Electronics plants move circuit-board magazines and totes between line loaders, unloaders and buffers by hand trolley. Trolleys arrive late, block aisles and strain backs, because the machines take loads at different heights. Line integrators, who buy through dealers, want a laser-guided driverless vehicle with a powered roller deck that lifts. It meets each machine at its own height and hands over to the left or the right.

It works indoors among people, on a static-controlled floor. It must be assessable to ISO 3691-4 and must drain charge from itself and its load. Each vehicle is set up for one kind of load at a time. A load must stay aboard in an emergency stop. Staff must be able to work safely under a raised deck.

It is a middle-priced product: cost counts, but downtime counts more. The maker is a sheet-metal and machine shop. It has no money for press or casting tools and can pay for one small mould. Its longest milling table takes 1.5 m.

| Need | Target or limit |
|---|---|
| Volume | 150 a year |
| Loads | magazines 355 × 320 × 563 mm high; totes 600 × 400 mm; up to 100 kg |
| Hand-over height | 350 to 1,000 mm |
| Full height change | within 20 s, up or down |
| Hand-over | within 10 s |
| Travel | 1 m/s; ramps of 3° |
| Length, width, height | at most 1,200, 760, 2,100 mm |
| Turning on the spot | within a 1,400 mm circle |
| Mass, empty | at most 270 kg |
| Machines to navigate over | up to 1,650 mm high |
| Supply and shift | 48 V; 8 h, with top-ups at the dock |
| Existing charging dock | two contacts on the nose, 122 × 35 mm, centred 232 and 291 mm above the floor |

# The design

**Turning room sets the plan**

A box of the full 1,200 × 760 has a diagonal of 1,420 mm, so it cannot spin in 1,400 even about its own middle. A steered wheel at one end is worse: turning about a rear axle 150 mm from the tail, it sweeps about 2.2 m. I put two driven wheels amidships and four castors at the corners, and shorten the body to 1,080 × 684. The bumper corners lie 540 and 305 from the centre, which gives a 1,240 mm circle.

With six wheels on an uneven floor, fixed drive wheels would lose their grip. At the foot of a 3° ramp the middle wheel must drop 378 × 422 / 800 × 0.052 = 10.4 mm. Each drive unit therefore sits on a milled 6061 arm, 140 mm from pivot to axle. The arm swings 5° each way, which is 12.2 mm, and a pin in a slot ends the travel. A spring of about 11 N/mm, squeezed 32 mm at a lever of 246 mm, presses the wheel down with about 620 N. At the ramp foot about 265 N is left. At the crest it rises to about 970 N, so an empty vehicle then stands mostly on its drive wheels. Only about 270 N is left on the castors. Whether they all stay down depends on the centre of mass, which I must still calculate and then test; if they lift, springs of a lower rate must go in.

For the drive I take 270 kg plus 100 kg. Climbing 3° needs 190 N, rolling about 73 N, and accelerating at 0.5 m/s² 185 N. That is 17 N m at each 150 mm wheel. A 400 W servo of 1.27 N m through 20:1 gives about 23 N m and 150 rpm, or 1.18 m/s. The reducer's shaft carries torque only. Two 6005 bearings in a steel housing carry the wheel.

The tyre takes the one mould I may buy. TPU is moulded onto the aluminium hub and into 16 blind holes in its rim. At the 60 N m peak these alone see 60 / 0.067 / 1,257 = 0.7 MPa of shear.

**Lifting from one end**

A scissor under the deck is the obvious lift. For 650 mm of stroke its arms must be about 750 mm long. Closed, with perhaps 70 mm between pins, it needs some 16 kN to start 152 kg moving, and it makes shear points on every side. I prefer two forks that reach back from a lift frame inside the front cabinet. The moving parts then need only 1.5 kN, and the scissoring gaps are gone.

The price is a cantilever. A tote's centre lies 0.33 m behind the rails. With the 52 kg carriage at about 0.3 m, the moment is about 480 N m. Two carriages on each rail, 180 mm apart, take 1.3 kN each against a rating of 17.8 kN. The forks are 12 mm S355. The deck's rear wall rests on the tips of the tines, with about 290 N of load and deck on each. Where the 48 mm deep tine begins, 656 mm ahead, that gives 190 N m / 4,608 mm³ = 41 MPa. The tip itself is only 12 mm deep and sees 290 × 51 / 288 = 51 MPa. The foot of the lift frame lies over two cross webs 107 mm apart, so the moment goes into the chassis as a couple of about 4.5 kN.

A 20 × 10 ball screw lifts through a beam between the forks. The same servo as on the wheels, through 5:1, gives about 3,400 N and 100 mm/s. A sliding screw of the same lead, at about 50 % efficiency, would give about 1,900 N, a thin margin, and its nut would wear. The motor stands in line with the screw. A belt drive would be shorter, but a broken belt would part the brake from the load. The brake holds 1.3 × 5 × 2π / 0.010 = 4,080 N, 2.7 times deck and load. Paired angular contact bearings take the thrust at the bottom, and the top journal floats in the reducer.

Rails need straight seats, and welded frames are not straight. The lift frame is therefore a weldment of its own that fits the 1.5 m table. Pads on its 60 × 30 × 5 columns are milled in one set-up after welding. The column caps are drilled from those seats, so the screw stands parallel to the rails.

**A deck that rolls, guides and holds**

Eight 38 mm rollers at 83 mm pitch put at least four under a magazine. One 60 W gear motor drives the middle two by ribbed belts, and six more belts pass the motion on. Motorised rollers would need less belting but more drivers and leads. At 4 N m the drive pushes with 210 N, while 100 kg at 5 % resistance needs 49 N.

A guide bar moves in 25 mm steps and gives lanes from 255 to 480 mm: 330 for magazines, 405 for totes. Changing it takes a key and two screws. Steel arms swing down at the lane's ends, 605 mm apart. They bear on the sides of their slots, so a sliding load does not push on the worm gears.

Stainless tubes on antistatic acetal heads lead charge through bearings and axles to the frame, and a rubber strap leads it to the floor.

**People, hands and sight**

Two low scanners look out through a slot between 96 and 120 mm, and the chassis webs are undercut there. The lowered tines stop 25 mm above the chassis's top plate, the gap that a finger needs. Over the two spring caps on it only 20 mm would be left, so the tines are notched 5 mm deep there. The 43 mm that remain see 290 × 455 / 3,698 = 36 MPa. Loaded, the tips sag about 1 mm into the finger gap, so the drive's lowest position must be set higher. Safety edges under the deck hang 5 mm lower than the tines and touch first. The last 150 mm of descent runs at 20 mm/s. For work beneath, a 12 mm pin goes through each column under a lug on its fork.

A raised magazine reaches 1,100 + 563 = 1,663 mm. The navigation scanner's window starts at 1,858 mm, on a sheet-steel mast that also hides the lift motor.

**Making, wiring and assembly**

At 150 a year, laser, press brake and welding suit nearly everything large. The chassis is 5 mm S235 with interlocking webs, and most covers are 1.5 and 2 mm DC01. Pins, housings and axles are turned from C45. Rails, screw, bearings, reducers, castors and electrics are bought.

Most of the electrics sit on one aluminium plate, wired on the bench. One hybrid cable reaches the deck through an energy chain behind that plate. Other cables run through grommets in the webs and up inside the mast. Stop buttons open two contactors in series, while logic and encoders stay live.

The order is chassis with drive units and battery, lift frame, carriage, electrical plate, deck, then the cabinet. The cabinet is lowered over the lift with 1.5 mm of room and shimmed. A door in its back reaches screw and chain. Rollers lift out with the deck in place. A wheel comes off sideways once the vehicle is jacked up and the skirt removed.

**Check against the brief**

The model below still lacks two changes that I call for in this text, at the lifting eyes and beside the drive wheels. It can't be released until both are in.

- Loads: met for size. With the load's centre at the deck's edge, one fork takes more than the whole load and its tip sees about 100 MPa, still low for S355. The tipping moment there is 98 N m against 486 N m from the vehicle's weight.
- Load aboard in an emergency stop: to be tested. A magazine 320 mm deep tips only above 160 / 282 = 0.57 g.
- Work under a raised deck: met, with the main switch padlocked off. One pin would hold the deck on the left side only, so each fork has its own. Either pin alone could carry deck and load, at 1,500 × 9 / 170 = 80 MPa against a yield of about 205 for 304 stainless.
- Hand-over height: met, 275 to 1,100 mm. Raised and loaded, the columns alone would let the deck's rear edge sag about 3 mm; to be tested at a loader.
- Height change: met, 8.3 s up and 14.3 s down, plus ramps.
- Hand-over: met, 1.9 s to open, 3.1 s to roll 620 mm, 1.9 s to close.
- Speed: met, 1.18 m/s. Ramp: travel and torque suffice; grip to be tested. Speeding up at the foot takes about 95 + 73 + 185 = 353 N with 530 N on the drive wheels, a friction of 0.67. A smooth floor may not give that, so the drives need a gentler start there.
- Size: met, 1,080 × 684 × 1,900 mm. Turning: met, 1,240 mm.
- Mass: estimated at 225 kg; to be weighed.
- Sight over machines: met, 1,858 mm.
- Supply: met, 48 V. Shift: to be tested. 1,440 Wh at about 170 W is 8.5 h with no reserve, so the vehicle depends on its top-ups.
- Dock contacts: met, 122 × 35 mm, centred at 232 and 291 mm.
- ISO 3691-4: missed at the lifting eyes and beside the drive wheels; the rest and static drain are to be tested. Each lifting eye hides about 12° of a low scanner's view. A leg can stand there unseen, so the lugs behind them must end above the scanners' slot, each with one thread for a swivel eye that is taken out after lifting. Today they also prop the top plate on the tray beside the castors, so the strength of the tray and of the shortened lugs has to be worked out. Neither scanner sees a wedge beside the drive wheels, about 0.4 m long and 0.26 m deep. A turn on the spot can catch a leg that stands close to the side there, so side sensors must be added.
- Volume: the processes suit 150 a year. Cost: not costed.

One more weak spot is the lift's head plate. If the drive ran into the top buffers at its 7,500 N peak, the plate would come close to yield, so the drive is set to give at most its rated 3,400 N over the last 100 mm up, less than half of that.

design.py (build123d, millimetres) builds the pieces and their assembly, and ends with product, the parts list, where each made piece names the folder of its shop programs. Its other words: bodies: what moves as one, the first standing still; joins: how the copies of a body hold; joints: a tree, each at 0 in the pose drawn; stops: copies that meet at the end of a range; couples: gears, screws, belts and cables; rolls: how it runs on the floor; springs: their two ends; cables: drawn only; order: each copy with the way it comes from, and how far; show: about six seconds of the product at work; along: threaded on before the wire is fixed; bends: pressed aside as the other moves; carries: the load of its use; yearly: how many are made in a year; spec: the ratings, loads, sizes and flows of such a product; drives: what moves each axis; tools: tool points with their payload. Part 1 of 5:

FILE: design.py
"""Laser-guided SMT roller AGV with a lifting deck. The nose points to -x, the left side is +y."""
import math
from functools import cache

from build123d import *


X, Y, Z = Vector(1, 0, 0), Vector(0, 1, 0), Vector(0, 0, 1)
BOTH = (1, -1)
LOW = (Align.CENTER, Align.CENTER, Align.MIN)
HIGH = (Align.CENTER, Align.CENTER, Align.MAX)
CLEAR = {3: 3.4, 4: 4.5, 5: 5.5, 6: 6.6, 8: 9}  # ISO 273 clearance holes
PITCH = {3: 0.5, 4: 0.7, 5: 0.8, 6: 1, 8: 1.25}
SINK = 2.24  # ISO 10642 head, in thread diameters
CLINCH_HOLE, CLINCH_BODY = {3: 4.2, 4: 5.4, 5: 6.4}, {3: (6.3, 1.5), 4: (7.9, 2), 5: (8.7, 2)}  # self-clinching nuts
WELD_NUT_HOLE = 10.5  # takes the centring collar of a DIN 929 M8 weld nut
LENGTH, WIDTH, HEIGHT = 1080, 684, 1900
SKIN, SHEET, STOUT, PLATE = 1.5, 2, 3, 5
SEAM = 0.3
FIT_GAP = 1.5  # between the cabinet and all that it is lowered over

# Chassis
END, SIDE, CORNER = 495, 320, 55
SKIRT_Z, TRAY_Z, BAND_Z, TOP_Z = 22, 96, 120, 195
UNDER_TRAY, UNDER_TOP = TRAY_Z - PLATE, TOP_Z - PLATE
FRAME_Y = SIDE - SHEET - FIT_GAP
TRAY_X, TRAY_Y, TRAY_LIP = END - SHEET - 2 * PLATE, SIDE - SHEET - 2 * PLATE, 38
BAY_FRONT, BAY_REAR, BAY_Y = -170, 130, 298
WHEEL_WAY, SHAFT_WAY = 95, 22  # half the opening for a drive wheel, and the hole for the pivot shaft
WEB_Y, WEB_END, CROSS_Y = 200, 430, 290
CROSS_XS = (-305, -198, 138, 385)
LOOM_Y, LOOM_Z, LOOM_HOLE = 130, 140, 56
SCAN_Z, SCAN_FRONT, SCAN_REAR, FRONT_WEB_FOOT, REAR_WEB_FOOT = BAND_Z + 1, -268, 330, 165, 105  # the webs are undercut for the low scanners' beams
SERVICE_Y, SERVICE_Z, SERVICE_HOLE, SERVICE_PITCH = -150, 155, 36, 60  # charging socket and brake release at the tail
HATCH_FRONT, HATCH_REAR, HATCH_Y, HATCH_LAP = -180, 376, 172, 13
END_SKIRT_Y = 243
DRAIN_Y, DRAIN_Z = 212, 54
EYE_X, EYE_Z, EYE_HOLES = 372, 108, (-32, 38)
LUG_W, LUG_T = 40, 15
TAB_Y, TAB_Z = 231, 150
BUMPER_L, BUMPER_H, BUMPER_RAIL, BUMPER_LEAD_Y = 610, 25, 13, 150
BUMPER_Z = SKIRT_Z + BUMPER_H / 2
LOW_SCANNER_X, LOW_SCANNER_D, SCANNER_NOTCH = 462, 66, 48
CORNER_WINDOW_Z, CORNER_WINDOW_H, CORNER_WINDOW_ANGLE = 70, 14, 30
BATTERY_X, BATTERY_Z, BATTERY_L, BATTERY_W, BATTERY_H = 261, 35, 216, 280, 150
CRADLE_Y = 170
EARTH_X, EARTH_W, EARTH_T = -184, 25, 3  # the antistatic floor strap hangs under the base tray

# Castors and drive units
CASTOR_X, CASTOR_Y, CASTOR_D, CASTOR_W, CASTOR_TRAIL, CASTOR_PLATE, CASTOR_HOLES = 400, 242, 65, 28, 22, 84, 66
WHEEL_D, WHEEL_W, TRACK, TREAD, WHEEL_WEB, WHEEL_PCD = 150, 50, 520, 8, 7, 45
HUB_BORE, RIM_EDGE, TYRE_KEYS, TYRE_KEY_D, TYRE_KEY_DEEP = 120, 2, 16, 10, 2.5
AXLE_Z = WHEEL_D / 2
PIVOT_X, PIVOT_D, BUSH_D, STOP_X, STOP_D, STOP_FLANGE, SWING = -140, 20, 23, 62, 16, 5, 5
ARM_Y, ARM_T, ARM_H, ARM_TAIL, ARM_POCKET = 202, 30, 84, 20, 14
SPRING_X, SPRING_Y, SPRING_D, SPRING_WIRE, SPRING_COILS, SPRING_FREE = 106, 220, 36, 4.5, 12, 134
SEAT_T, CAP_T, CAP_PCD, CAP_BOSS = 3, 5, 52, 40
SPRING_Z = AXLE_Z + ARM_TAIL / 2 + SEAT_T
SPRING_FITTED = UNDER_TOP - SPRING_Z
HOUSING_L, HOUSING_FLANGE, HOUSING_PILOT, PILOT_DEEP, LEAD_IN = 36, 6, 54, 4, 0.4
KEY_W, KEY_DEEP = 5, 2.3  # DIN 6885 keyway in a 14 bore
FRAME, PILOT, SERVO_PCD, SHAFT, SERVO_FLANGE = 60, 50, 70, 14, 8  # 60 mm servo face
STATOR_L, BRAKE_L, ENCODER_L, REDUCER_L, REDUCTION = 76, 34, 22, 76, 20
REDUCER_Y, HOUSING_Y = ARM_Y + ARM_POCKET, ARM_Y + ARM_T
WHEEL_Y = TRACK / 2 - WHEEL_W / 2
B6001, B6002, B6005 = (12, 28, 8), (15, 32, 9), (25, 47, 12)  # bore, outside, width
SEAT_GRIP = 0.02  # interference of an outer ring in its seat

# Cabinet
BACK, ROOF_Z, KNEE_Z, LEAN, HOOD_DEEP = -195, 1350, 1015, 10, 80
UNDER_ROOF = ROOF_Z - SHEET
RETURN_Y, PANEL_Y = 252, 220
DOOR_W, DOOR_H, DOOR_Z, DOOR_LAP = 356, 550, 745, 18  # service door in the back, above the lowered deck
BRUSH_Z, BRUSH_PARTED, BRUSH_HOLDER, BRISTLE_L, BRISTLE_T = 200, 450, 20, 40, 2  # strip brushes over the forks' slots
SKIN_Z, SKIN_TOP, SKIN_BACK, SKIN_RAKE_X = 183, 1013, -306, -452
STRIP_LOW, STRIP_HIGH = (66, 337), (95, 926)  # half width, height
SKIN_FOOT_Y, SKIN_SHOULDER_Y = 199, 226
INSET = [(-197, 418), (-197, 1120), (-236, 1120), (-267, 986), (SKIN_BACK + 0.5, 986), (SKIN_BACK + 0.5, 550), (-266, 550), (-238, 418)]
LIGHT_X, LIGHT_Z, LIGHT_L, LIGHT_W, LENS_L, LENS_W = -378, 672, 236, 40, 630, 60
TAPE_L, TAPE_W, TAPE_T = LENS_L - 10, 6, 1  # foam tape lets each lens grow on its steel skin
LENS_Y, LIGHT_BAR_T = SIDE - TAPE_T, 8
CHEVRON_W, CHEVRON_H, CHEVRON_FIRST, CHEVRON_PITCH, STROKE = 42, 40, 197, 50, 7
CHARGE_ZS, CHARGE_L, CHARGE_H, CHARGE_T, CHARGE_HOLES, INSULATOR_T = (232, 291), 122, 35, 5, 60, 8
CHARGE_MID, SLEEVE_D = sum(CHARGE_ZS) / 2, 8
OPENING_W, OPENING_H, OPENING_V, RECESS = 454, 244, 175, 9
GASKET_T = 10  # sponge, squeezed 30 % between hood and console plate
BUTTON_U, BUTTON_V, BUTTON_PITCH, BUTTON_HOLE = 178, 184, 60, 22.3  # IEC 60947-5-1 hole
SCREEN_V, SCREEN_W, SCREEN_H, SCREEN_CUT = 186, 140, 86, (119, 71)
BEZEL_W, BEZEL_H, GUARD_W, GUARD_L, GUARD_H, READER_V = 244, 120, 20, 126, 22, 88
ROOF_STOP_X, ROOF_STOP_Y, FRONT_STOP_Z = -363, 260, 885
ANTENNA_X, ANTENNA_W, ANTENNA_H = -365, 108, 16
ISOLATOR_X, ISOLATOR_Y = -232, 175  # on the roof beside the mast, out of the deck's way
RISER_X, RISER_Y, RISER_D = -252, 64, 36  # two cable ways into the mast

# Mast and head
MAST_FRONT, MAST_Y, MAST_FOOT_Y, MAST_FOOT_T, MAST_LIP = -303, 100, 135, 6, 22
MAST_Z = ROOF_Z + MAST_FOOT_T
CHIN_Z, BROW_Z, EAVE_Z, CROWN_Z = 1665, 1757, 1778, 1858
HEAD_FRONT, CROWN_FRONT, CROWN_REAR, CHIN_ANGLE = -415, -390, -231, 77
MAST_CHEVRON_Z, MAST_CHEVRON_PITCH = 1466, 59
VENT_X, VENT_PITCH, VENT_Z, VENT_L, VENT_W = -370, 30, 1822, 44, 8
SCANNER_X, SHELF_Z, SPEAKER_H = -325, 1782, 60
LAMP_X, LAMP_Z, LAMP_DIP, LAMP_PIVOT, LAMP_LUG = -388, 1598, 25, 62, 44
LAMP_LEAD_X, LAMP_LEAD_Y = MAST_FRONT - 8, 43

# Lift
LIFT_X, LIFT_STROKE, LIFT_LEAD, LIFT_REDUCTION = BACK - 50, 825, 10, 5
COLUMN_W, COLUMN_T, COLUMN_WALL, COLUMN_R, LIFT_PLATE = 60, 30, 5, 7.5, 10
COLUMN_Y = FRAME_Y - COLUMN_T / 2
PAD_L, PAD_W, PAD_T, PAD_MILLED, RAIL_W = 1104, 30, 12, 3.5, 20  # the rails' seats are milled into pads on the welded frame
SEAT_Y = FRAME_Y - COLUMN_T - PAD_T + PAD_MILLED
SHIM_X, SHIM_W = LIFT_X + 9, 32  # shim strips between columns and cabinet
FOOT_Z, HEAD_Z = TOP_Z + LIFT_PLATE, UNDER_ROOF - LIFT_PLATE
COLUMN_TOP = HEAD_Z - 8
RAIL_L, RAIL_Z, RAIL_PITCH, RAIL_HOLES, RAIL_H, GUIDE_H = 1120, 770, 60, 19, 17.5, 30  # size 20 profile rail
BLOCK_ZS, BLOCK_HOLES = (262, 442), (36, 32)
FORK_T, BUFFER_H = 12, 15
FORK_Y = SEAT_Y - GUIDE_H - FORK_T / 2
BEAM_Z, BEAM_W, BEAM_H, SHIM = 332, 60, 40, 0.5
NUT_D, NUT_PCD, NUT_FLANGE, NUT_ANGLES = 36, 47, 10, (45, 90, 135, 225, 270, 315)  # DIN 69051 nut
THRUST_H, THRUST_D, THRUST_PCD, THRUST_CAP = 22, 66, 50, 5
SHOULDER_Z = FOOT_Z + THRUST_H
COLLAR_L, THRUST_NUT_H, THRUST_WAY = 23, 11, 44  # the collar brings the lock nut out under the top plate
HOLLOW_DEEP, END_FLOAT = 23, 2  # the screw's top journal floats in the reducer's hollow shaft
PIN_HOLE, PIN_ZS = 12.2, (1037, 1316)  # with the lock pins in the lower holes, the lugs of the raised deck rest on them; they are stowed in the upper ones
PIN_LUG_X, PIN_LUG_L, PIN_LUG_H = BACK - 11, 64, 40  # the lugs run between the columns and the cabinet's back
CHAIN_X, CHAIN_Y, CHAIN_R, CHAIN_W, CHAIN_H, CHAIN_END_L, CHAIN_TOP = -289, 142, 48, 16, 15, 40, 830  # energy chain, series 07
TROUGH_LOW, TROUGH_HIGH, TROUGH_PLAY, CHAIN_SPACER = 262, 852, 2.5, 4
LIFT_WAY = CROSS_XS[1] - 3
LIMIT_ZS = (FOOT_Z + BUFFER_H + 30, HEAD_Z - BUFFER_H - 30)  # the fork trips them 30 before each buffer

# Deck
DECK_FRONT, UPRIGHT_REAR, WALL_X, DECK_REAR = BACK + 3, -115, 493, 525
DECK_Z, SILL_Z, UPRIGHT_Z, WALL_Z = 232, 263, 455, 467
BULKHEAD_X, DECK_T = -185, 4
BOX_X, DECK_Y = BULKHEAD_X + DECK_T, SIDE - STOUT
ROLLERS, ROLLER_PITCH, ROLLER_D, ROLLER_WALL, ROLLER_Z = 8, 83, 38, 1.5, 256
ROLLER_YS = [(k - (ROLLERS - 1) / 2) * ROLLER_PITCH for k in range(ROLLERS)]
ROLLER_SEAT, SPIGOT_L, HEAD_L, BEARING_IN = 35.2, 24, 23, 4
GRIP_L, LAND_L, RELIEF_D = 9, 2, 34.8  # a head grips the tube beyond its bearing and is centred at the tube's mouth
TUBE_FRONT, TUBE_REAR = UPRIGHT_REAR - SHEET, WALL_X - 2 - HEAD_L
RIB_D, RIB_PITCH, RIB_DEEP, RIB_TOP, RIB_FLOOR, RIBS, RIB_FIRST = 34, 2.34, 1.9, 2, 0.6, 7, 5.5  # ISO 9982 PJ
TRACKS = (RIB_FIRST + RIB_PITCH, RIB_FIRST + 5 * RIB_PITCH)
ROLLER_MOTOR_Z = ROLLER_Z + ROLLER_PITCH * math.sin(math.radians(60))
HANGER_W, HANGER_T, HANGER_RISE, AXLE_FLOAT = 30, 8, 25, 1  # the axles' front ends lie in hangers
SILL_W, SILL_FRONT, SILL_REAR = 30, -148, WALL_X - 2  # angles inside the deck's sides
TRIP_W, TRIP_H, TRIP_REAR_L = 15, 17, 430  # safety edges under the deck
COMB_X, COMB_Z, COMB_LOW, COMB_TOOTH = 461, ROLLER_Z + ROLLER_D / 2 + 2, 240, 36  # guard of the roller belts
TONGUE_YS, TONGUE_W = (-290, -120, 0, 120, 290), 30  # its tongues lie in slots in the rear wall
GATE_X, GATE_Z, GATE_T, GATE_W, GATE_L, GATE_PLAY, GATE_SHAFT, GATE_SWING = -156, 306, 6, 24, 142, 0.5, 6, 90  # load stops
GATE_CLEAR = 605  # between the closed stops, for loads up to 600 long
GATE_Y, GATE_MOTOR_Y = (GATE_CLEAR + GATE_T) / 2, GATE_CLEAR / 2 - GATE_PLAY - STOUT
GATE_LOW, GATE_HIGH, GATE_FOOT_Y = GATE_Z - 16, GATE_Z + 94, 254  # their brackets
GUIDE_X, GUIDE_L, GUIDE_W, GUIDE_BAR_H, GUIDE_Z, GUIDE_STEP, GUIDE_SINK = 255, 600, 30, 40, 280, 25, (11, 7)
TINE_LOW, TINE_TOP = FOOT_Z + BUFFER_H, 268  # 25 over the top plate, the finger gap of ISO 13854
TINE_NOTCH = 100  # length of the notch that keeps this gap over a spring cap
LINER_Y, LINER_LOW, LINER_HIGH, NICHE_LOW, NICHE_HIGH = 183, 279, 435, 312, 437
BEAM_EYE_Z, REFLECTOR = 420, (33, 13)
DECK_LEAD_Y, DECK_LEAD_Z, DECK_LEAD_HOLE = 227, 410, 13

# Electrics
PANEL_X, PANEL_LOW, PANEL_HIGH, PANEL_HALF = -308, 268, 1130, 272
BUS_V, POWER_V, DIN_V, DIN_L, LOGIC_V, FAN_V, FAN_HOLES = 370, 540, 750, 380, 930, 1072, 71.5
DRIVE_DEEP, CONVERTER_DEEP, FUSE_DEEP, SAFETY_DEEP, TERMINALS_DEEP, RADIO_DEEP, COMPUTER_DEEP, GYRO_DEEP = 90, 45, 36, 110, 48, 90, 55, 24
BUS_DEEP, RESISTOR_DEEP = 36, 16
BOARD_L, BOARD_W, BOARD_T, BOARD_HOLES, STANDOFF = 120, 80, 1.6, (110, 70), 8
BOARD_PLUGS = [(u, v) for v in (-30, 30) for u in range(40, -41, -16)]  # J1 to J12
PANEL_LEAD_Y, PANEL_LEAD_Z, GRILLE_T = 30, 880, 1.6


def at(point, way=Z, x=None):
    """A place whose z axis points the given way."""
    return Location(Plane(origin=tuple(point), x_dir=x, z_dir=way))


def spots(way, points):
    return [at(point, way) for point in points]


def way_of(place):
    return Plane(place).z_dir


def paired(places):
    """These places and their mirror images on the other side of the vehicle."""
    flip = lambda v: Vector(v.X, -v.Y, v.Z)
    return [*places, *(at(flip(p.position), flip(way_of(p))) for p in places)]


def within(frames, places):
    return [frame * place for frame in frames for place in places]


def behind(screws, grip):
    """Where the nuts of these screws sit."""
    return within(screws, [at((0, 0, -grip), -Z)])


def circle(pcd, angles):
    return [(pcd / 2 * math.cos(math.radians(a)), pcd / 2 * math.sin(math.radians(a))) for a in angles]


def grid(dx, dy, x=0, y=0):
    return [(x + i * dx / 2, y + j * dy / 2) for i in BOTH for j in BOTH]


def on_face(z, points, way=Z):
    return spots(way, [(x, y, z) for x, y in points])


ENDS = [Location(), Rot(0, 0, 180)]
DRIVES = [at((0, 0, AXLE_Z), Y * s, X) for s in BOTH]
CASTORS = [Pos(x, y, UNDER_TRAY) for x, y in grid(2 * CASTOR_X, 2 * CASTOR_Y)]
CORNERS = [Pos(x, y, UNDER_TRAY) * Rot(0, 0, math.degrees(math.atan2(y / abs(y), x / abs(x)))) for x, y in grid(2 * (END - CORNER), 2 * (SIDE - CORNER))]
EYES = [at((x, s * SIDE, EYE_Z), Y * s, X * -s) for s in BOTH for x in (-EYE_X, EYE_X)]
BUMPERS = within(ENDS, [at((-END, 0, BUMPER_Z), -X, -Y)])
LOW_SCANNERS = within(ENDS, [Pos(-LOW_SCANNER_X, 0, TRAY_Z)])
FLOOR_STRAP = Pos(EARTH_X, 0, UNDER_TRAY)
SPRING_CAPS = [Pos(SPRING_X, s * SPRING_Y, TOP_Z) * Rot(0, 0, 90 * s) for s in BOTH]
WHEEL_SERVOS = within(DRIVES, [Pos(0, 0, REDUCER_Y - REDUCER_L)])
LIFT_REDUCER = at((LIFT_X, 0, UNDER_ROOF), -Z, Y)
LIFT_SERVO = LIFT_REDUCER * Pos(0, 0, -REDUCER_L)
SERVOS = [*WHEEL_SERVOS, LIFT_SERVO]
RAILS = [at((LIFT_X, s * SEAT_Y, RAIL_Z), Y * -s, Z) for s in BOTH]
RAIL_PADS = [at(rail.position, X, Z * s) for rail, s in zip(RAILS, BOTH)]
BLOCKS = within(RAILS, [Pos(z - RAIL_Z, 0, 0) for z in BLOCK_ZS])
BUFFERS = paired([at((LIFT_X, FORK_Y, FOOT_Z), Z), at((LIFT_X, FORK_Y, HEAD_Z), -Z)])
LIMITS = [at((LIFT_X - COLUMN_W / 2, COLUMN_Y, z), -X, -Y) for z in LIMIT_ZS]
PIN_HOLES = [at((BACK, s * COLUMN_Y, z), X, Y) for s in BOTH for z in PIN_ZS]
RISERS = [at((RISER_X, s * RISER_Y, ROOF_Z), -Z) for s in BOTH]
CHAIN_ENDS = [at((CHAIN_X + s * (CHAIN_W / 2 + SHEET), CHAIN_Y + s * CHAIN_R, z), X * -s, Y * -s) for s, z in ((1, BEAM_Z + BEAM_H / 2), (-1, CHAIN_TOP))]  # moving, fixed
ROLLER_HEADS = [at((x, y, ROLLER_Z), X * s) for y in ROLLER_YS for x, s in ((TUBE_FRONT, -1), (TUBE_REAR, 1))]
HANGERS = [at((BOX_X, y, ROLLER_Z), X, Y) for y in ROLLER_YS]
ROLLER_MOTOR = at((BOX_X, 0, ROLLER_MOTOR_Z), X, Y)
MOTOR_PULLEY = at((TUBE_FRONT, 0, ROLLER_MOTOR_Z), -X, Z)
GATE_MOTORS = [at((GATE_X, s * GATE_MOTOR_Y, GATE_Z), Y * s, -Z) for s in BOTH]
GATE_SWITCHES = paired(spots(-Y, [(GATE_X + u, GATE_MOTOR_Y, GATE_Z + v) for u, v in ((0, 82), (28, 0))]))  # open, closed
SILLS = [at((x, s * DECK_Y, DECK_Z), X * s, Z) for s, x in ((1, SILL_FRONT), (-1, SILL_REAR))]
SIDE_TRIPS = [at(((SILL_FRONT + SILL_REAR) / 2, s * (DECK_Y - SILL_W + TRIP_W / 2), DECK_Z), -Z, X) for s in BOTH]
REAR_TRIP = at((WALL_X + 2 * DECK_T + TRIP_W / 2, 0, DECK_Z), -Z, Y)
DECK_FUSES = at((BOX_X, 130, 398), X, Y)
PHOTOCELLS = [at((BOX_X, y, BEAM_EYE_Z), X, Y) for y in (0, 280, -280)]
CONSOLE = at((-END, 0, KNEE_Z), (-math.cos(math.radians(LEAN)), 0, math.sin(math.radians(LEAN))), -Y)
FASCIA = CONSOLE * Pos(0, 0, -RECESS)
BUTTON_SPOTS = [(s * BUTTON_U, BUTTON_V + k * BUTTON_PITCH) for s in BOTH for k in (-1, 0, 1)]
BUTTONS = [FASCIA * Pos(u, v) for u, v in BUTTON_SPOTS]
GUARDS = [Pos(s * (BEZEL_W + GUARD_W) / 2, SCREEN_V - 3) * Rot(0, 0, 90 - 90 * s) for s in BOTH]
STOP_BUTTONS = [*paired([at((ROOF_STOP_X, ROOF_STOP_Y, ROOF_Z))]), at((-END - SKIN, 0, FRONT_STOP_Z), -X)]
LENSES = [at((LIGHT_X, s * LENS_Y, LIGHT_Z), Y * -s, Z) for s in BOTH]
LENS_TAPES = within(LENSES, [Pos(0, s * (LENS_W - TAPE_W) / 2, -TAPE_T) for s in BOTH])
ISOLATOR = at((ISOLATOR_X, ISOLATOR_Y, UNDER_ROOF), Z, Y)
SOCKET, RELEASE = (at((END, SERVICE_Y + k * SERVICE_PITCH, SERVICE_Z), X, Y) for k in (0, -1))
LAMP = at((LAMP_X, 0, LAMP_Z), (-math.cos(math.radians(LAMP_DIP)), 0, -math.sin(math.radians(LAMP_DIP))), -Y)
LAMP_AXIS = (LAMP * Pos(0, 0, -LAMP_PIVOT)).position
PANEL = at((PANEL_X, 0, 0), -X, -Y)
SERVO_DRIVES = [PANEL * Pos(u, POWER_V) for u in (-LOOM_Y, LOOM_Y, 0)]
CONVERTER, FUSE = PANEL * Pos(-212, POWER_V), PANEL * Pos(205, POWER_V + 50)
CONTACTORS = [PANEL * Pos(u, POWER_V + v) for u, v in ((65, 0), (-65, 0), (205, -50))]
BUSBAR, RESISTOR = PANEL * Pos(0, BUS_V), PANEL * Pos(-88, BUS_V)
DIN_RAIL = PANEL * Pos(0, DIN_V)
SAFETY, TERMINALS, RADIO = (DIN_RAIL * Pos(u, 0) for u in (-130, 0, 130))
COMPUTER, GYRO, FAN = PANEL * Pos(110, LOGIC_V), PANEL * Pos(130, FAN_V), PANEL * Pos(0, FAN_V)
BOARD_BASES = [PANEL * Pos(-120, LOGIC_V), at((BOX_X, -130, 398), X, Y)]
BOARDS = [base * Pos(0, 0, STANDOFF) for base in BOARD_BASES]
STANDOFFS = within(BOARD_BASES, on_face(0, grid(*BOARD_HOLES)))
RAKE = math.degrees(math.atan2(CROWN_REAR - BACK, CROWN_Z - EAVE_Z))
NAPE = at((BACK, 0, EAVE_Z), (math.cos(math.radians(RAKE)), 0, -math.sin(math.radians(RAKE))), Y)
SIDE_WEBS = [Pos(0, s * (WEB_Y - PLATE / 2), 0) for s in BOTH]
EYE_LUGS = [Pos(x, s * (y - LUG_T / 2), TRAY_Z) for s in BOTH for x, y in ((-EYE_X, FRAME_Y), (EYE_X, SIDE - SHEET))]
LUG_SHIMS = within(EYES[::2], [Pos(0, EYE_HOLES[1], -SHEET - FIT_GAP)])
NOSE_TABS = [Pos(SHEET - END, s * TAB_Y, TAB_Z) for s in BOTH]
PIVOT = at((PIVOT_X, 0, AXLE_Z), Y, X)
BUSHES = within(DRIVES, [at((PIVOT_X, 0, ARM_Y), -Z), at((PIVOT_X, 0, HOUSING_Y))])
REDUCERS, HOUSINGS, WHEELS = (within(DRIVES, [Pos(0, 0, y)]) for y in (REDUCER_Y, HOUSING_Y, WHEEL_Y))
WHEEL_BEARINGS = within(HOUSINGS, [Pos(0, 0, 0), Pos(0, 0, HOUSING_L - B6005[2])])
SPRINGS = [Pos(SPRING_X, s * SPRING_Y, SPRING_Z) for s in BOTH]
THRUST_BEARINGS = [Pos(LIFT_X, 0, SHOULDER_Z - k * B6002[2]) for k in (2, 1)]
THRUST_COLLAR = THRUST_BEARINGS[0] * Rot(180, 0, 0)
ROLLER_BEARINGS = within(ROLLER_HEADS, [Pos(0, 0, -BEARING_IN - B6001[2])])
BELT_RUNS = [(3, None), (4, None), (2, 3), (1, 2), (0, 1), (5, 4), (6, 5), (7, 6)]  # a roller, and the roller that drives it (None: the motor)
SCREEN, READER, TOP_SCANNER = FASCIA * Pos(0, SCREEN_V), FASCIA * Pos(0, READER_V), Pos(SCANNER_X, 0, SHELF_Z)
FOREHEAD = at((HEAD_FRONT, 0, EAVE_Z), (EAVE_Z - CROWN_Z, 0, CROWN_FRONT - HEAD_FRONT), -Y)

# Screw patterns: each place is the middle of the face that the head bears on
SQUARE = (45, 135, 225, 315)
SERVO_HOLES = circle(SERVO_PCD, SQUARE)
CAP_HOLES = circle(CAP_PCD, (0, 120, 240))
STOP_HOLES = [(STOP_X, s * 16) for s in BOTH]
SCANNER_HOLES, SCANNER_PLATE_HOLES = grid(36, 78, 4), [(22, s * 90) for s in BOTH]
SENSOR_HOLES = [(34, s * 10) for s in BOTH]
BUMPER_HOLES = [(u, 0) for u in (-225, -80, 80, 225)]
GATE_HOLES = grid(33, 18, -8.5)
ROLLER_MOTOR_HOLES, PHOTOCELL_HOLES, LIMIT_HOLES = grid(40, 40), [(s * 17, 0) for s in BOTH], [(s * 5, 0) for s in BOTH]
HANGER_HOLES, CHAIN_HOLES = [(s * 8, HANGER_RISE) for s in BOTH], [(15, s * 12) for s in BOTH]
SCREEN_HOLES, READER_HOLES, GUARD_HOLES = grid(130, 76), [(s * 32, 0) for s in BOTH], [(4.5, s * 50) for s in BOTH]
FASCIA_HOLES = [(u, OPENING_V + s * (OPENING_H / 2 + 10)) for u in (-215, 0, 215) for s in BOTH]
TALL_EARS, SHORT_EARS, COMPUTER_EARS = [(0, s * 77) for s in BOTH], [(0, s * 31) for s in BOTH], grid(140, 144)
NAV_HOLES, ISOLATOR_HOLES, SPEAKER_HOLES = grid(70, 112), [(s * 21, 0) for s in BOTH], [(s * 14, 0) for s in BOTH]
WALL_SPOTS = [*((y, 450) for y in (-240, 0, 240)), *((s * 240, 293) for s in BOTH)]
STRIP_STUDS = spots(X, [(-END, s * y, z) for y, z in ((45, 380), (60, 830)) for s in BOTH])

CASTOR_SCREWS = within(CASTORS, on_face(-3, grid(CASTOR_HOLES, CASTOR_HOLES), -Z))
END_SKIRT_SCREWS = within(ENDS, spots(-X, [(-END, s * 112, 64) for s in BOTH]))
SIDE_SKIRT_SCREWS = paired([*(at((s * END, 254, z), X * s) for s in BOTH for z in (58, 79)), *spots(Y, [(s * x, SIDE, 76) for x in (110, 424) for s in BOTH])])
NOSE_SCREWS = spots(-X, [(-END, s * TAB_Y, TAB_Z) for s in BOTH])
BUMPER_SCREWS = within(BUMPERS, on_face(SHEET, BUMPER_HOLES))
EYE_SCREWS = within(EYES, on_face(9, [(0, v) for v in EYE_HOLES]))
SCANNER_PLATE_SCREWS = within(LOW_SCANNERS, on_face(-PLATE, SCANNER_PLATE_HOLES, -Z))
SENSOR_SCREWS = within(CORNERS, on_face(-25, SENSOR_HOLES, -Z))
BATTERY_SCREWS = on_face(TRAY_Z + STOUT + SHEET, grid(80, 2 * CRADLE_Y - 20, BATTERY_X))
EARTH_SCREWS = [FLOOR_STRAP * at((0, 0, -EARTH_T), -Z)]
HATCH_SCREWS = on_face(TOP_Z + SKIN, [(x, s * (HATCH_Y + HATCH_LAP / 2)) for x in (-150, 30, 200, 350) for s in BOTH])
SPRING_CAP_SCREWS = within(SPRING_CAPS, on_face(CAP_T, CAP_HOLES))
STOP_PIN_SCREWS = within(DRIVES, on_face(WEB_Y - PLATE - STOP_FLANGE, STOP_HOLES, -Z))
FOOT_SPOTS = [(x, s * y) for s in BOTH for x, y in ((LIFT_X - 47, 300), (LIFT_X - 47, 258), (LIFT_X - 47, 215), (LIFT_X + 23, 215))]
FOOT_SCREWS = on_face(FOOT_Z, FOOT_SPOTS)
RAIL_SPOTS = [((k - RAIL_HOLES // 2) * RAIL_PITCH, 0) for k in range(RAIL_HOLES)]
RAIL_SCREWS = within(RAILS, on_face(9, RAIL_SPOTS))
BLOCK_SCREWS = within(BLOCKS, on_face(GUIDE_H + FORK_T, grid(*BLOCK_HOLES)))
PIN_LUG_SCREWS = paired(spots(-Y, [(PIN_LUG_X, FORK_Y - FORK_T / 2, TINE_LOW + z) for z in (7, PIN_LUG_H - 7)]))
BEAM_SCREWS = paired(spots(Y, [(LIFT_X + s * 16, FORK_Y + FORK_T / 2, BEAM_Z + BEAM_H / 2) for s in BOTH]))
NUT_SCREWS = within([Pos(LIFT_X, 0, BEAM_Z)], on_face(-NUT_FLANGE, circle(NUT_PCD, NUT_ANGLES), -Z))
THRUST_SCREWS = within([Pos(LIFT_X, 0, SHOULDER_Z)], on_face(THRUST_CAP, circle(THRUST_PCD, SQUARE)))
HEAD_SCREWS = on_face(UNDER_ROOF, grid(28, 2 * COLUMN_Y, LIFT_X))
LIFT_REDUCER_SCREWS = within([LIFT_REDUCER], on_face(LIFT_PLATE, SERVO_HOLES))
CHAIN_SCREWS = within(CHAIN_ENDS, on_face(SHEET, CHAIN_HOLES))
TROUGH_SCREWS = spots(X, [(CHAIN_ENDS[1].position.X, CHAIN_Y + u, z) for u, z in ((-46, PANEL_LOW + 9), (46, PANEL_LOW + 9), (20, CHAIN_TOP))])
LIMIT_SCREWS = within(LIMITS, on_face(12, LIMIT_HOLES))
PANEL_SCREWS = paired(spots(-X, [(LIFT_X - COLUMN_W / 2 - STOUT, COLUMN_Y, z) for z in (300, 700, 1100)]))
COLUMN_SCREWS = paired(spots(Y, [(LIFT_X, SIDE, z + 78 * k) for z in (224, 1162) for k in range(3)]))
INSET_SCREWS = paired(spots(Y, [(-227, SIDE + SKIN, z) for z in (435, 769, 1103)]))
SKIN_SCREWS = paired([*spots(-X, [(-END - SKIN, y, z) for y, z in ((217, 995), (140, 936), (97, 325), (200, 207))]),
                      *spots(Y, [(x, SIDE + SKIN, z) for x, z in ((-432, 993), (-432, 207), (-322, 207), (-322, 765), (-322, 1328), (-374, 1328))])])
INSULATOR_SCREWS = spots(-X, [(-END, y, z) for y, z in grid(152, 98, 0, CHARGE_MID)])
CHARGE_SCREWS = spots(-X, [(-END + SHEET - CHARGE_T, s * CHARGE_HOLES / 2, z) for z in CHARGE_ZS for s in BOTH])
REAR_PANEL_SCREWS = spots(X, [(BACK, y, z) for y in (-135, 0, 135) for z in (FOOT_Z - LIFT_PLATE / 2, HEAD_Z + LIFT_PLATE / 2)])
DOOR_SCREWS = paired(spots(X, [(BACK + SHEET, (DOOR_W - DOOR_LAP) / 2, DOOR_Z + k * 250) for k in (-1, 0, 1)]))
MAST_SCREWS = on_face(MAST_Z, [(x, s * 118) for x in (-288, -250, -212) for s in BOTH])
MAST_COVER_SCREWS = spots(-X, [(MAST_FRONT, s * 88, z) for z in (1371, 1509, 1647) for s in BOTH])
HEAD_CAP_SCREWS = [*spots(-X, [(HEAD_FRONT, s * 55, 1768) for s in BOTH]), *paired([at((NAPE * Pos(MAST_Y, 48, -13)).position, Y)])]
LAMP_BRACKET_SCREWS = on_face(CHIN_Z - SHEET, [(LAMP_AXIS.X + u, v) for u, v in SPEAKER_HOLES], -Z)
LAMP_BOLT = at((LAMP_AXIS.X, -LAMP_LUG / 2 - SHEET, LAMP_AXIS.Z), -Y)
FORK_SCREWS = paired(spots(X, [(BOX_X, FORK_Y, z) for z in (345, 432)]))
TINE_SCREWS = paired([at((DECK_REAR - 14, FORK_Y, DECK_Z + DECK_T))])
AXLE_SCREWS = spots(X, [(WALL_X + DECK_T, y, ROLLER_Z) for y in ROLLER_YS])
HANGER_SCREWS = within(HANGERS, on_face(HANGER_T, HANGER_HOLES))
DECK_SIDE_SCREWS = paired(spots(Y, [(-165, SIDE, z) for z in (242, 343, 444)]))
UPRIGHT_SCREWS = paired(spots(Y, [(-128, SIDE, z) for z in (296, 335, 374)]))
WALL_SCREWS = spots(-X, [(WALL_X - SKIN * (z < NICHE_LOW), y, z) for y, z in WALL_SPOTS])  # the lower two also hold the roller guard
LINER_SCREWS = spots(-X, [(WALL_X - SKIN, s * 165, z) for z in (308, 425) for s in BOTH])
GUIDE_SCREWS = paired([at((GUIDE_X, FORK_Y, GUIDE_Z + GUIDE_BAR_H - GUIDE_SINK[1]))])
GATE_BRACKET_SCREWS = paired(spots(X, [(BOX_X + STOUT, GATE_FOOT_Y + 9, z) for z in (GATE_LOW + 30, GATE_HIGH - 30)]))
ROLLER_MOTOR_SCREWS = within([ROLLER_MOTOR], on_face(32, ROLLER_MOTOR_HOLES))
PHOTOCELL_SCREWS = within(PHOTOCELLS, on_face(3, PHOTOCELL_HOLES))
DECK_FUSE_SCREWS = within([DECK_FUSES], on_face(3, SHORT_EARS))
MODULE_SCREWS = [*within([*SERVO_DRIVES, CONVERTER], on_face(3, TALL_EARS)), *within([*CONTACTORS, FUSE, GYRO, BUSBAR, RESISTOR], on_face(3, SHORT_EARS)),
                 *within([COMPUTER], on_face(3, COMPUTER_EARS))]
DIN_SCREWS = within([DIN_RAIL], on_face(1, [(s * (DIN_L / 2 - 12), 0) for s in BOTH]))
FAN_SCREWS = within([FAN], on_face(25 + GRILLE_T, grid(FAN_HOLES, FAN_HOLES)))
TOP_SCANNER_SCREWS = within([TOP_SCANNER], on_face(5, NAV_HOLES))


# ---------------------------------------------------------------- Features that many pieces share

def outline(*corners):
    """A closed outline through corners (x, y) or (x, y, radius)."""
    with BuildSketch() as shape:
        Polygon(*[c[:2] for c in corners], align=None)
        for c in corners:
            if len(c) > 2:
                fillet(shape.vertices().sort_by_distance((c[0], c[1], 0))[0], c[2])
    return shape.sketch


def mirrored(*corners):
    """An outline that is symmetric about the x axis, from the corners of one half."""
    return outline(*corners, *[(c[0], -c[1], *c[2:]) for c in reversed(corners)])


def folded(t, *path):
    """The section of a bent sheet: one face follows the path, the metal lies to its left. A corner is (x, y, inside radius)."""
    points = [Vector(*p[:2]) for p in path]
    ways = [(b - a).normalized() for a, b in zip(points, points[1:])]
    near, far = [], []
    for p, given, a, b in zip(points, path, [ways[0], *ways], [*ways, ways[-1]]):
        q = p + Z.cross(a + b) * (t / (1 + a.dot(b)))
        left = a.cross(b).Z > 0
        near.append((p.X, p.Y, *[r + t * left for r in given[2:]]))
        far.append((q.X, q.Y, *[r + t * (not left) for r in given[2:]]))
    return outline(*near, *reversed(far))


def flange(root, out, toward, width, leg, t, angle=90, flare=0):
    """A bend of inside radius t and its leg, on the sheet edge whose middle is root. The leg widens by flare at its two ends."""
    a = math.radians(angle)
    wider = flare if isinstance(flare, tuple) else (flare, flare)
    with BuildPart() as bend:
        with BuildSketch(Plane.XZ):
            Rectangle(width, t, align=(Align.CENTER, Align.MAX))
        revolve(axis=Axis((0, 0, t), X), revolution_arc=angle)
        with BuildSketch(Plane((0, t * math.sin(a), t - t * math.cos(a)), X, (0, -math.sin(a), math.cos(a)))):
            Polygon((-width / 2, 0), (width / 2, 0), (width / 2 + wider[1], leg), (-width / 2 - wider[0], leg), align=None)
        extrude(amount=-t)
    return at(root, toward, Vector(out).cross(Vector(toward))) * bend.part


def block(x0, x1, y0, y1, z0, z1, mode=Mode.ADD):
    with Locations(((x0 + x1) / 2, (y0 + y1) / 2, (z0 + z1) / 2)):
        Box(abs(x1 - x0), abs(y1 - y0), abs(z1 - z0), mode=mode)


def rod(d, z0, z1, mode=Mode.ADD):
    with Locations((0, 0, (z0 + z1) / 2)):
        Cylinder(d / 2, abs(z1 - z0), mode=mode)


def holes(places, d, depth):
    with Locations(*places):
        Hole(d / 2, depth)


def countersinks(places, d, depth):
    with Locations(*places):
        CounterSinkHole(CLEAR[d] / 2, SINK * d / 2, depth, 90)


def turned(*corners):
    """A solid of revolution about z through corners (diameter, z) or (diameter, z, chamfer)."""
    with BuildPart() as body:
        with BuildSketch(Plane.XZ) as half:
            Polygon(*[(c[0] / 2, c[1]) for c in corners], align=None)
            for c in corners:
                if len(c) > 2:
                    chamfer(half.vertices().sort_by_distance((c[0] / 2, c[1], 0))[0], c[2])
        revolve(axis=Axis.Z)
    return body.part


def chevron(w, h):
    """A chevron slot with its point up."""
    heel = STROKE * math.hypot(w / 2, h) / h
    return outline((0, h / 2, 1), (-w / 2, -h / 2, 1), (heel - w / 2, -h / 2, 1), (0, h / 2 - heel * h * 2 / w, 1), (w / 2 - heel, -h / 2, 1), (w / 2, -h / 2, 1))


def side_plane(y):
    """Sketches on it are seen from the right side; they are extruded toward -y."""
    return Plane.XZ.offset(-y)


def leaning(x, z):
    """Where a line that leans with the console from x at the knee lies at height z."""
    return x + (z - KNEE_Z) * math.tan(math.radians(LEAN))


# ---------------------------------------------------------------- Chassis

def tray_half(end, bay):
    """The tray from the drive units' bay to the nose (end = -1) or to the tail (end = 1)."""
    mine = lambda places: [p for p in places if p.position.X * end > 0]
    start, stop = end * WHEEL_WAY, end * (END - CORNER - 5)
    with BuildPart() as tray:
        with BuildSketch(Plane.XY.offset(UNDER_TRAY)):
            add(mirrored((start, TRAY_Y), (end * TRAY_X, TRAY_Y, CORNER - SHEET - 2 * PLATE)))
            add(mirrored((0, BAY_Y), (bay, BAY_Y, 10)), mode=Mode.SUBTRACT)
            with Locations((end * TRAY_X, 0)):
                RectangleRounded(144, 2 * SCANNER_NOTCH, 5, mode=Mode.SUBTRACT)
        extrude(amount=PLATE)
        for s in BOTH:
            add(flange(((start + stop) / 2, s * TRAY_Y, UNDER_TRAY), Y * s, -Z, abs(stop - start), TRAY_LIP, PLATE))
            add(flange((end * TRAY_X, s * (SCANNER_NOTCH + SIDE - CORNER) / 2, UNDER_TRAY), X * end, -Z, SIDE - CORNER - SCANNER_NOTCH, TRAY_LIP, PLATE))
            block(end * (END - 10), end * END, s * DRAIN_Y - 18, s * DRAIN_Y + 18, 0, DRAIN_Z + 6, Mode.SUBTRACT)  # gap behind the drain slot
        holes(mine(CASTOR_SCREWS + EYE_SCREWS[::2]), WELD_NUT_HOLE, 18)
        holes(mine(END_SKIRT_SCREWS + SIDE_SKIRT_SCREWS), 5, 9)
        holes(mine(SENSOR_SCREWS), 3, 32)
        holes(mine(SCANNER_PLATE_SCREWS), CLEAR[5], 6)
    return tray.part


def make_base_tray():
    with BuildPart() as tray:
        add(tray_half(-1, BAY_FRONT))
        with BuildSketch(Plane.XY.offset(UNDER_TRAY)):  # way to the ball screw's lock nut, and for cables
            add(mirrored((-394, 120, 15), (LIFT_WAY, 120, 15)))
        extrude(amount=PLATE, mode=Mode.SUBTRACT)
        holes([PIVOT], SHAFT_WAY, SIDE)
        holes(EARTH_SCREWS, 5, 9)  # its thread is kept bare
    return tray.part


def make_rear_tray():
    with BuildPart() as tray:
        add(tray_half(1, BAY_REAR))
        with BuildSketch(Plane.XY.offset(UNDER_TRAY)):
            with Locations((BATTERY_X, 0)):
                RectangleRounded(BATTERY_L + 14, BATTERY_W + 16, 2.5)
        extrude(amount=PLATE, mode=Mode.SUBTRACT)
        holes(BATTERY_SCREWS, 5, 12)
    return tray.part


def make_side_web():
    middle = (TRAY_Z + UNDER_TOP) / 2
    with BuildPart() as web:
        with BuildSketch(Plane.XZ):
            add(outline((-WEB_END, SCAN_Z), (SCAN_FRONT, SCAN_Z, 10), (SCAN_FRONT, TRAY_Z), (BAY_FRONT + 2, TRAY_Z), (BAY_FRONT + 2, 45, 20), (-42, 45, 5), (-42, 122, 25), (38, 122, 25),
                        (38, 45, 5), (95, 45, 15), (95, TRAY_Z), (SCAN_REAR, TRAY_Z), (SCAN_REAR, SCAN_Z, 10), (WEB_END, SCAN_Z), (WEB_END, UNDER_TOP), (-WEB_END, UNDER_TOP)))
            with Locations(*[(x, middle) for x in CROSS_XS]):
                Rectangle(PLATE + 0.2, UNDER_TOP, align=(Align.CENTER, Align.MIN), mode=Mode.SUBTRACT)
            with Locations(((CROSS_XS[2] + SCAN_REAR) / 2, middle)):
                SlotOverall(130, 44, mode=Mode.SUBTRACT)
        extrude(amount=PLATE / 2, both=True)
        holes([at((PIVOT_X, 0, AXLE_Z), Y)], PIVOT_D, PLATE)
        holes([at((STOP_X, 0, AXLE_Z), Y)], STOP_D, PLATE)
        holes(spots(Y, [(x, 0, AXLE_Z + v) for x, v in STOP_HOLES]), 5, PLATE)
    return web.part


def make_cross_web():
    middle = (TRAY_Z + UNDER_TOP) / 2
    with BuildPart() as web:
        with BuildSketch(Plane.YZ):
            add(outline((-CROSS_Y, TRAY_Z), (CROSS_Y, TRAY_Z), (CROSS_Y, UNDER_TOP), (60, UNDER_TOP), (60, 145, 10), (-60, 145, 10), (-60, UNDER_TOP), (-CROSS_Y, UNDER_TOP)))
            with Locations(*[(s * (WEB_Y - PLATE / 2), middle) for s in BOTH]):
                Rectangle(PLATE + 0.2, TRAY_Z, align=(Align.CENTER, Align.MAX), mode=Mode.SUBTRACT)
            with Locations(*[(s * LOOM_Y, LOOM_Z) for s in BOTH]):
                Circle(LOOM_HOLE / 2, mode=Mode.SUBTRACT)
            with Locations(*[(s * 245, LOOM_Z) for s in BOTH]):
                Circle(18, mode=Mode.SUBTRACT)
        extrude(amount=PLATE / 2, both=True)
    return web.part


def end_web(foot, hole, hole_spots):
    """A cross web that stands on its middle only, so that a low scanner looks out under both its ends."""
    with BuildPart() as web:
        with BuildSketch(Plane.YZ):
            half = [(foot, TRAY_Z), (foot, SCAN_Z, 10), (CROSS_Y, SCAN_Z), (CROSS_Y, UNDER_TOP)]
            add(outline(*half, *[(-c[0], *c[1:]) for c in reversed(half)]))
            with Locations(*[(s * (WEB_Y - PLATE / 2), (TRAY_Z + UNDER_TOP) / 2) for s in BOTH]):
                Rectangle(PLATE + 0.2, TRAY_Z, align=(Align.CENTER, Align.MAX), mode=Mode.SUBTRACT)
            with Locations(*hole_spots):
                Circle(hole / 2, mode=Mode.SUBTRACT)
        extrude(amount=PLATE / 2, both=True)
    return web.part


def make_front_web():
    return end_web(FRONT_WEB_FOOT, LOOM_HOLE, [(s * LOOM_Y, LOOM_Z) for s in BOTH])


def make_rear_web():
    return end_web(REAR_WEB_FOOT, SERVICE_HOLE, [(SERVICE_Y, SERVICE_Z)])


def make_top_plate():
    r, step = CORNER - SHEET, BACK - SHEET
    with BuildPart() as plate:
        with BuildSketch(Plane.XY.offset(UNDER_TOP)):  # narrower and shorter where the cabinet comes down round it
            add(mirrored((SHEET + FIT_GAP - END, FRAME_Y, r - FIT_GAP), (step - FIT_GAP, FRAME_Y), (step, SIDE - SHEET), (END - SHEET, SIDE - SHEET, r)))
            add(mirrored((HATCH_FRONT, HATCH_Y, 5), (HATCH_REAR, HATCH_Y, 5)), mode=Mode.SUBTRACT)
            add(mirrored((-465, 180, 20), (CROSS_XS[0] - PLATE, 180, 20)), mode=Mode.SUBTRACT)
        extrude(amount=PLATE)
        holes([Pos(LIFT_X, 0, TOP_Z)], THRUST_WAY, 6)
        holes(SPRING_CAPS, CAP_BOSS + 0.5, 6)
        holes(SPRING_CAP_SCREWS + HATCH_SCREWS, 5, 12)
        holes(FOOT_SCREWS, WELD_NUT_HOLE, 16)
    return plate.part


def make_rear_band():
    start, r = BACK - 2 * SHEET + SEAM, CORNER - SHEET
    with BuildPart() as band:
        with BuildSketch(Plane.XY.offset(BAND_Z)):
            add(folded(SHEET, (start, -SIDE), (END, -SIDE, r), (END, SIDE, r), (start, SIDE)))
        extrude(amount=TOP_Z - BAND_Z)
        holes(EYE_SCREWS[1::2], CLEAR[8], 12)
        holes([SOCKET, RELEASE], BUTTON_HOLE, 3)
    return band.part


def make_eye_lug():
    with BuildPart() as lug:
        Box(LUG_W, LUG_T, UNDER_TOP - TRAY_Z, align=LOW)
        holes([at((0, 0, EYE_Z + EYE_HOLES[1] - TRAY_Z), Y)], 8, LUG_T)
    return lug.part


def make_lug_shim():  # slid up through the scanner slot; its thickness is picked to fill the gap to the cabinet
    with BuildPart() as shim:
        with BuildSketch():
            RectangleRounded(LUG_W, 22, 2)
            Circle(CLEAR[8] / 2, mode=Mode.SUBTRACT)
        extrude(amount=FIT_GAP)
    return shim.part


def make_nose_tab():
    with BuildPart() as tab:
        with BuildSketch(Plane.YZ):
            add(outline((-15, UNDER_TOP - TAB_Z), (-15, -12, 5), (15, -12, 5), (15, UNDER_TOP - TAB_Z)))
        extrude(amount=PLATE)
        holes([at((0, 0, 0), X)], 5, PLATE)
    return tab.part


def make_side_skirt():
    r = CORNER - SHEET
    with BuildPart() as skirt:
        with BuildSketch(Plane.XY.offset(SKIRT_Z)):
            add(folded(SHEET, (END, END_SKIRT_Y + SEAM), (END, SIDE, r), (-END, SIDE, r), (-END, END_SKIRT_Y + SEAM)))
        extrude(amount=TRAY_Z - SKIRT_Z)
        for corner in CORNERS[::2]:  # windows of the corner sensors
            with BuildSketch(Plane(corner * Rot(0, 0, -CORNER_WINDOW_ANGLE / 2) * Rot(90, 0, 0))):
                with Locations((CORNER, CORNER_WINDOW_Z + CORNER_WINDOW_H / 2 - UNDER_TRAY)):
                    Rectangle(10, CORNER_WINDOW_H)
            revolve(axis=Axis(corner.position, Z), revolution_arc=CORNER_WINDOW_ANGLE, mode=Mode.SUBTRACT)
        holes(SIDE_SKIRT_SCREWS, CLEAR[5], 3)
        holes(EYE_SCREWS[::2], CLEAR[8], 12)
    return skirt.part


def make_end_skirt():
    with BuildPart() as skirt:
        with BuildSketch(Plane.YZ.offset(-END)):
            with Locations((0, SKIRT_Z)):
                Rectangle(2 * END_SKIRT_Y, TRAY_Z - SKIRT_Z, align=(Align.CENTER, Align.MIN))
            with Locations(*[(s * DRAIN_Y, DRAIN_Z) for s in BOTH]):
                RectangleRounded(32, 8, 2, mode=Mode.SUBTRACT)
            with Locations((BUMPER_LEAD_Y, BUMPER_Z)):
                Circle(4.5, mode=Mode.SUBTRACT)  # lead of the safety edge
        extrude(amount=SHEET)
        holes(END_SKIRT_SCREWS, CLEAR[5], 3)
        holes(BUMPER_SCREWS, CLINCH_HOLE[5], 5)
    return skirt.part


def make_scanner_plate():
    nose, gap = LOW_SCANNER_X - END + 1, LOW_SCANNER_D / 2 + 1
    with BuildPart() as plate:
        with BuildSketch():
            add(mirrored((nose, 90, 10), (nose + 26, 155, 5), (66, 155, 5)))
            with Locations((-gap, 0)):
                SlotCenterToCenter(2 * gap, 2 * gap, mode=Mode.SUBTRACT)
        extrude(amount=STOUT)
        holes(on_face(0, SCANNER_HOLES), CLEAR[4], 4)
        holes(on_face(0, SCANNER_PLATE_HOLES), CLINCH_HOLE[5], 4)
    return plate.part

def make_hatch_cover():
    with BuildPart() as cover:
        with BuildSketch(Plane.XY.offset(TOP_Z)):
            add(mirrored((HATCH_FRONT - 10, HATCH_Y + HATCH_LAP, 8), (HATCH_REAR + 10, HATCH_Y + HATCH_LAP, 8)))
        extrude(amount=SKIN)
        holes(HATCH_SCREWS, CLEAR[5], 2)
    return cover.part


def make_battery_tray():
    wall, floor, brim = BATTERY_W / 2 + 1, BATTERY_Z, TRAY_Z + STOUT
    with BuildPart() as tray:
        with BuildSketch(Plane.YZ.offset(BATTERY_X)):
            add(folded(STOUT, (CRADLE_Y, brim), (wall, brim, STOUT), (wall, floor, STOUT), (-wall, floor, STOUT), (-wall, brim, STOUT), (-CRADLE_Y, brim)))
        extrude(amount=BATTERY_L / 2 - 2, both=True)
        for s in BOTH:
            add(flange((BATTERY_X + s * (BATTERY_L / 2 - 2), 0, floor), X * s, Z, 160, 22, STOUT))
        holes(BATTERY_SCREWS, CLEAR[5], 6)
    return tray.part


def make_battery_strap():
    wall, top, brim = BATTERY_W / 2 + 1, BATTERY_Z + BATTERY_H, TRAY_Z + STOUT
    with BuildPart() as strap:
        with BuildSketch(Plane.YZ.offset(BATTERY_X)):
            add(folded(SHEET, (-CRADLE_Y, brim), (-wall, brim, SHEET), (-wall, top, SHEET), (wall, top, SHEET), (wall, brim, SHEET), (CRADLE_Y, brim)))
        extrude(amount=55, both=True)
        holes(BATTERY_SCREWS, CLEAR[5], 3)
    return strap.part


# ---------------------------------------------------------------- Drive units

def make_swing_arm():
    reach = STOP_X - PIVOT_X
    swing = SWING - math.degrees(0.3 / reach)
    with BuildPart() as arm:
        with BuildSketch():
            add(mirrored((PIVOT_X - 22, 20, 19), (-40, ARM_H / 2, 30), (44, ARM_H / 2, 30), (80, 32, 8), (80, ARM_TAIL / 2, 7), (SPRING_X + 18, ARM_TAIL / 2, 3)))
            SlotArc(Edge.make_circle(reach, Plane((PIVOT_X, 0, 0)), -swing, swing), STOP_D + 0.6, mode=Mode.SUBTRACT)
        extrude(amount=ARM_T)
        with BuildSketch():  # pocket for the reducer's flange
            RectangleRounded(FRAME + 2, FRAME + 2, 7)
        extrude(amount=ARM_POCKET, mode=Mode.SUBTRACT)
        rod(PILOT, 0, ARM_T, Mode.SUBTRACT)
        rod(HOUSING_PILOT, ARM_T - PILOT_DEEP, ARM_T, Mode.SUBTRACT)
        holes([Pos(PIVOT_X, 0)], BUSH_D, ARM_T)
        holes(on_face(0, SERVO_HOLES), CLEAR[5], ARM_T)
        holes([at((SPRING_X, 0, SPRING_Y - ARM_Y), Y)], 10.2, ARM_TAIL)
        with Locations(at((PIVOT_X, 0, 0), -Z), at((PIVOT_X, 0, ARM_T))):
            CounterSinkHole(BUSH_D / 2, BUSH_D / 2 + LEAD_IN, 1, 90)
        with Locations((0, 0, ARM_T)):
            CounterSinkHole(HOUSING_PILOT / 2, HOUSING_PILOT / 2 + LEAD_IN, 1, 90)
    return arm.part


PIVOT_HALF, PIVOT_TAP = HOUSING_Y + 1.7, 20


def make_pivot_shaft():  # between the journals it is bright bar, h9, which slides in the reamed webs
    journal, step = PIVOT_D - 0.05, WEB_Y + 0.5
    with BuildPart() as shaft:
        add(turned((0, -PIVOT_HALF), (journal, -PIVOT_HALF, 1), (journal, -step), (PIVOT_D, -step), (PIVOT_D, step), (journal, step), (journal, PIVOT_HALF, 1), (0, PIVOT_HALF)))
        holes([Pos(0, 0, s * PIVOT_HALF) for s in BOTH], 8, PIVOT_TAP)
    return shaft.part


def make_stop_pin():
    with BuildPart() as pin:
        add(turned((0, -STOP_FLANGE), (44, -STOP_FLANGE, 0.5), (44, 0, 0.5), (STOP_D - 0.03, 0), (STOP_D - 0.03, 34, 1), (0, 34)))
        holes(on_face(0, [(0, v) for _, v in STOP_HOLES]), CLEAR[5], 7)
    return pin.part


def make_wheel_spring():
    with BuildPart() as spring:
        rod(SPRING_D, 0, SPRING_FITTED)
        rod(SPRING_D - 2 * SPRING_WIRE, 0, SPRING_FITTED, Mode.SUBTRACT)
    return spring.part


SPIGOT_D = SPRING_D - 2 * SPRING_WIRE - 2


def make_spring_seat():
    with BuildPart() as seat:
        add(turned((0, -14), (10, -14, 0.5), (10, 0), (36, 0, 0.3), (36, SEAT_T, 0.3), (SPIGOT_D, SEAT_T), (SPIGOT_D, 28, 2), (0, 28)))
    return seat.part


def make_spring_cap():
    with BuildPart() as cap:
        add(turned((0, -30), (SPIGOT_D, -30, 2), (SPIGOT_D, -PLATE), (CAP_BOSS, -PLATE, 0.5), (CAP_BOSS, 0), (68, 0, 0.3), (68, CAP_T, 0.5), (0, CAP_T)))
        countersinks(on_face(CAP_T, CAP_HOLES), 5, CAP_T + 1)
    return cap.part


def make_bearing_housing():
    seat, width = B6005[1] - SEAT_GRIP, B6005[2]
    with BuildPart() as housing:
        add(turned((seat, -3, 0.5), (HOUSING_PILOT - 0.03, -3, 0.5), (HOUSING_PILOT - 0.03, 0), (82, 0, 0.5), (82, HOUSING_FLANGE, 0.5), (58, HOUSING_FLANGE), (58, HOUSING_L, 0.5),
                   (seat, HOUSING_L, 0.5), (seat, HOUSING_L - width), (41, HOUSING_L - width), (41, width), (seat, width)))
        holes(on_face(0, SERVO_HOLES), CLEAR[5], HOUSING_FLANGE + 1)
    return housing.part
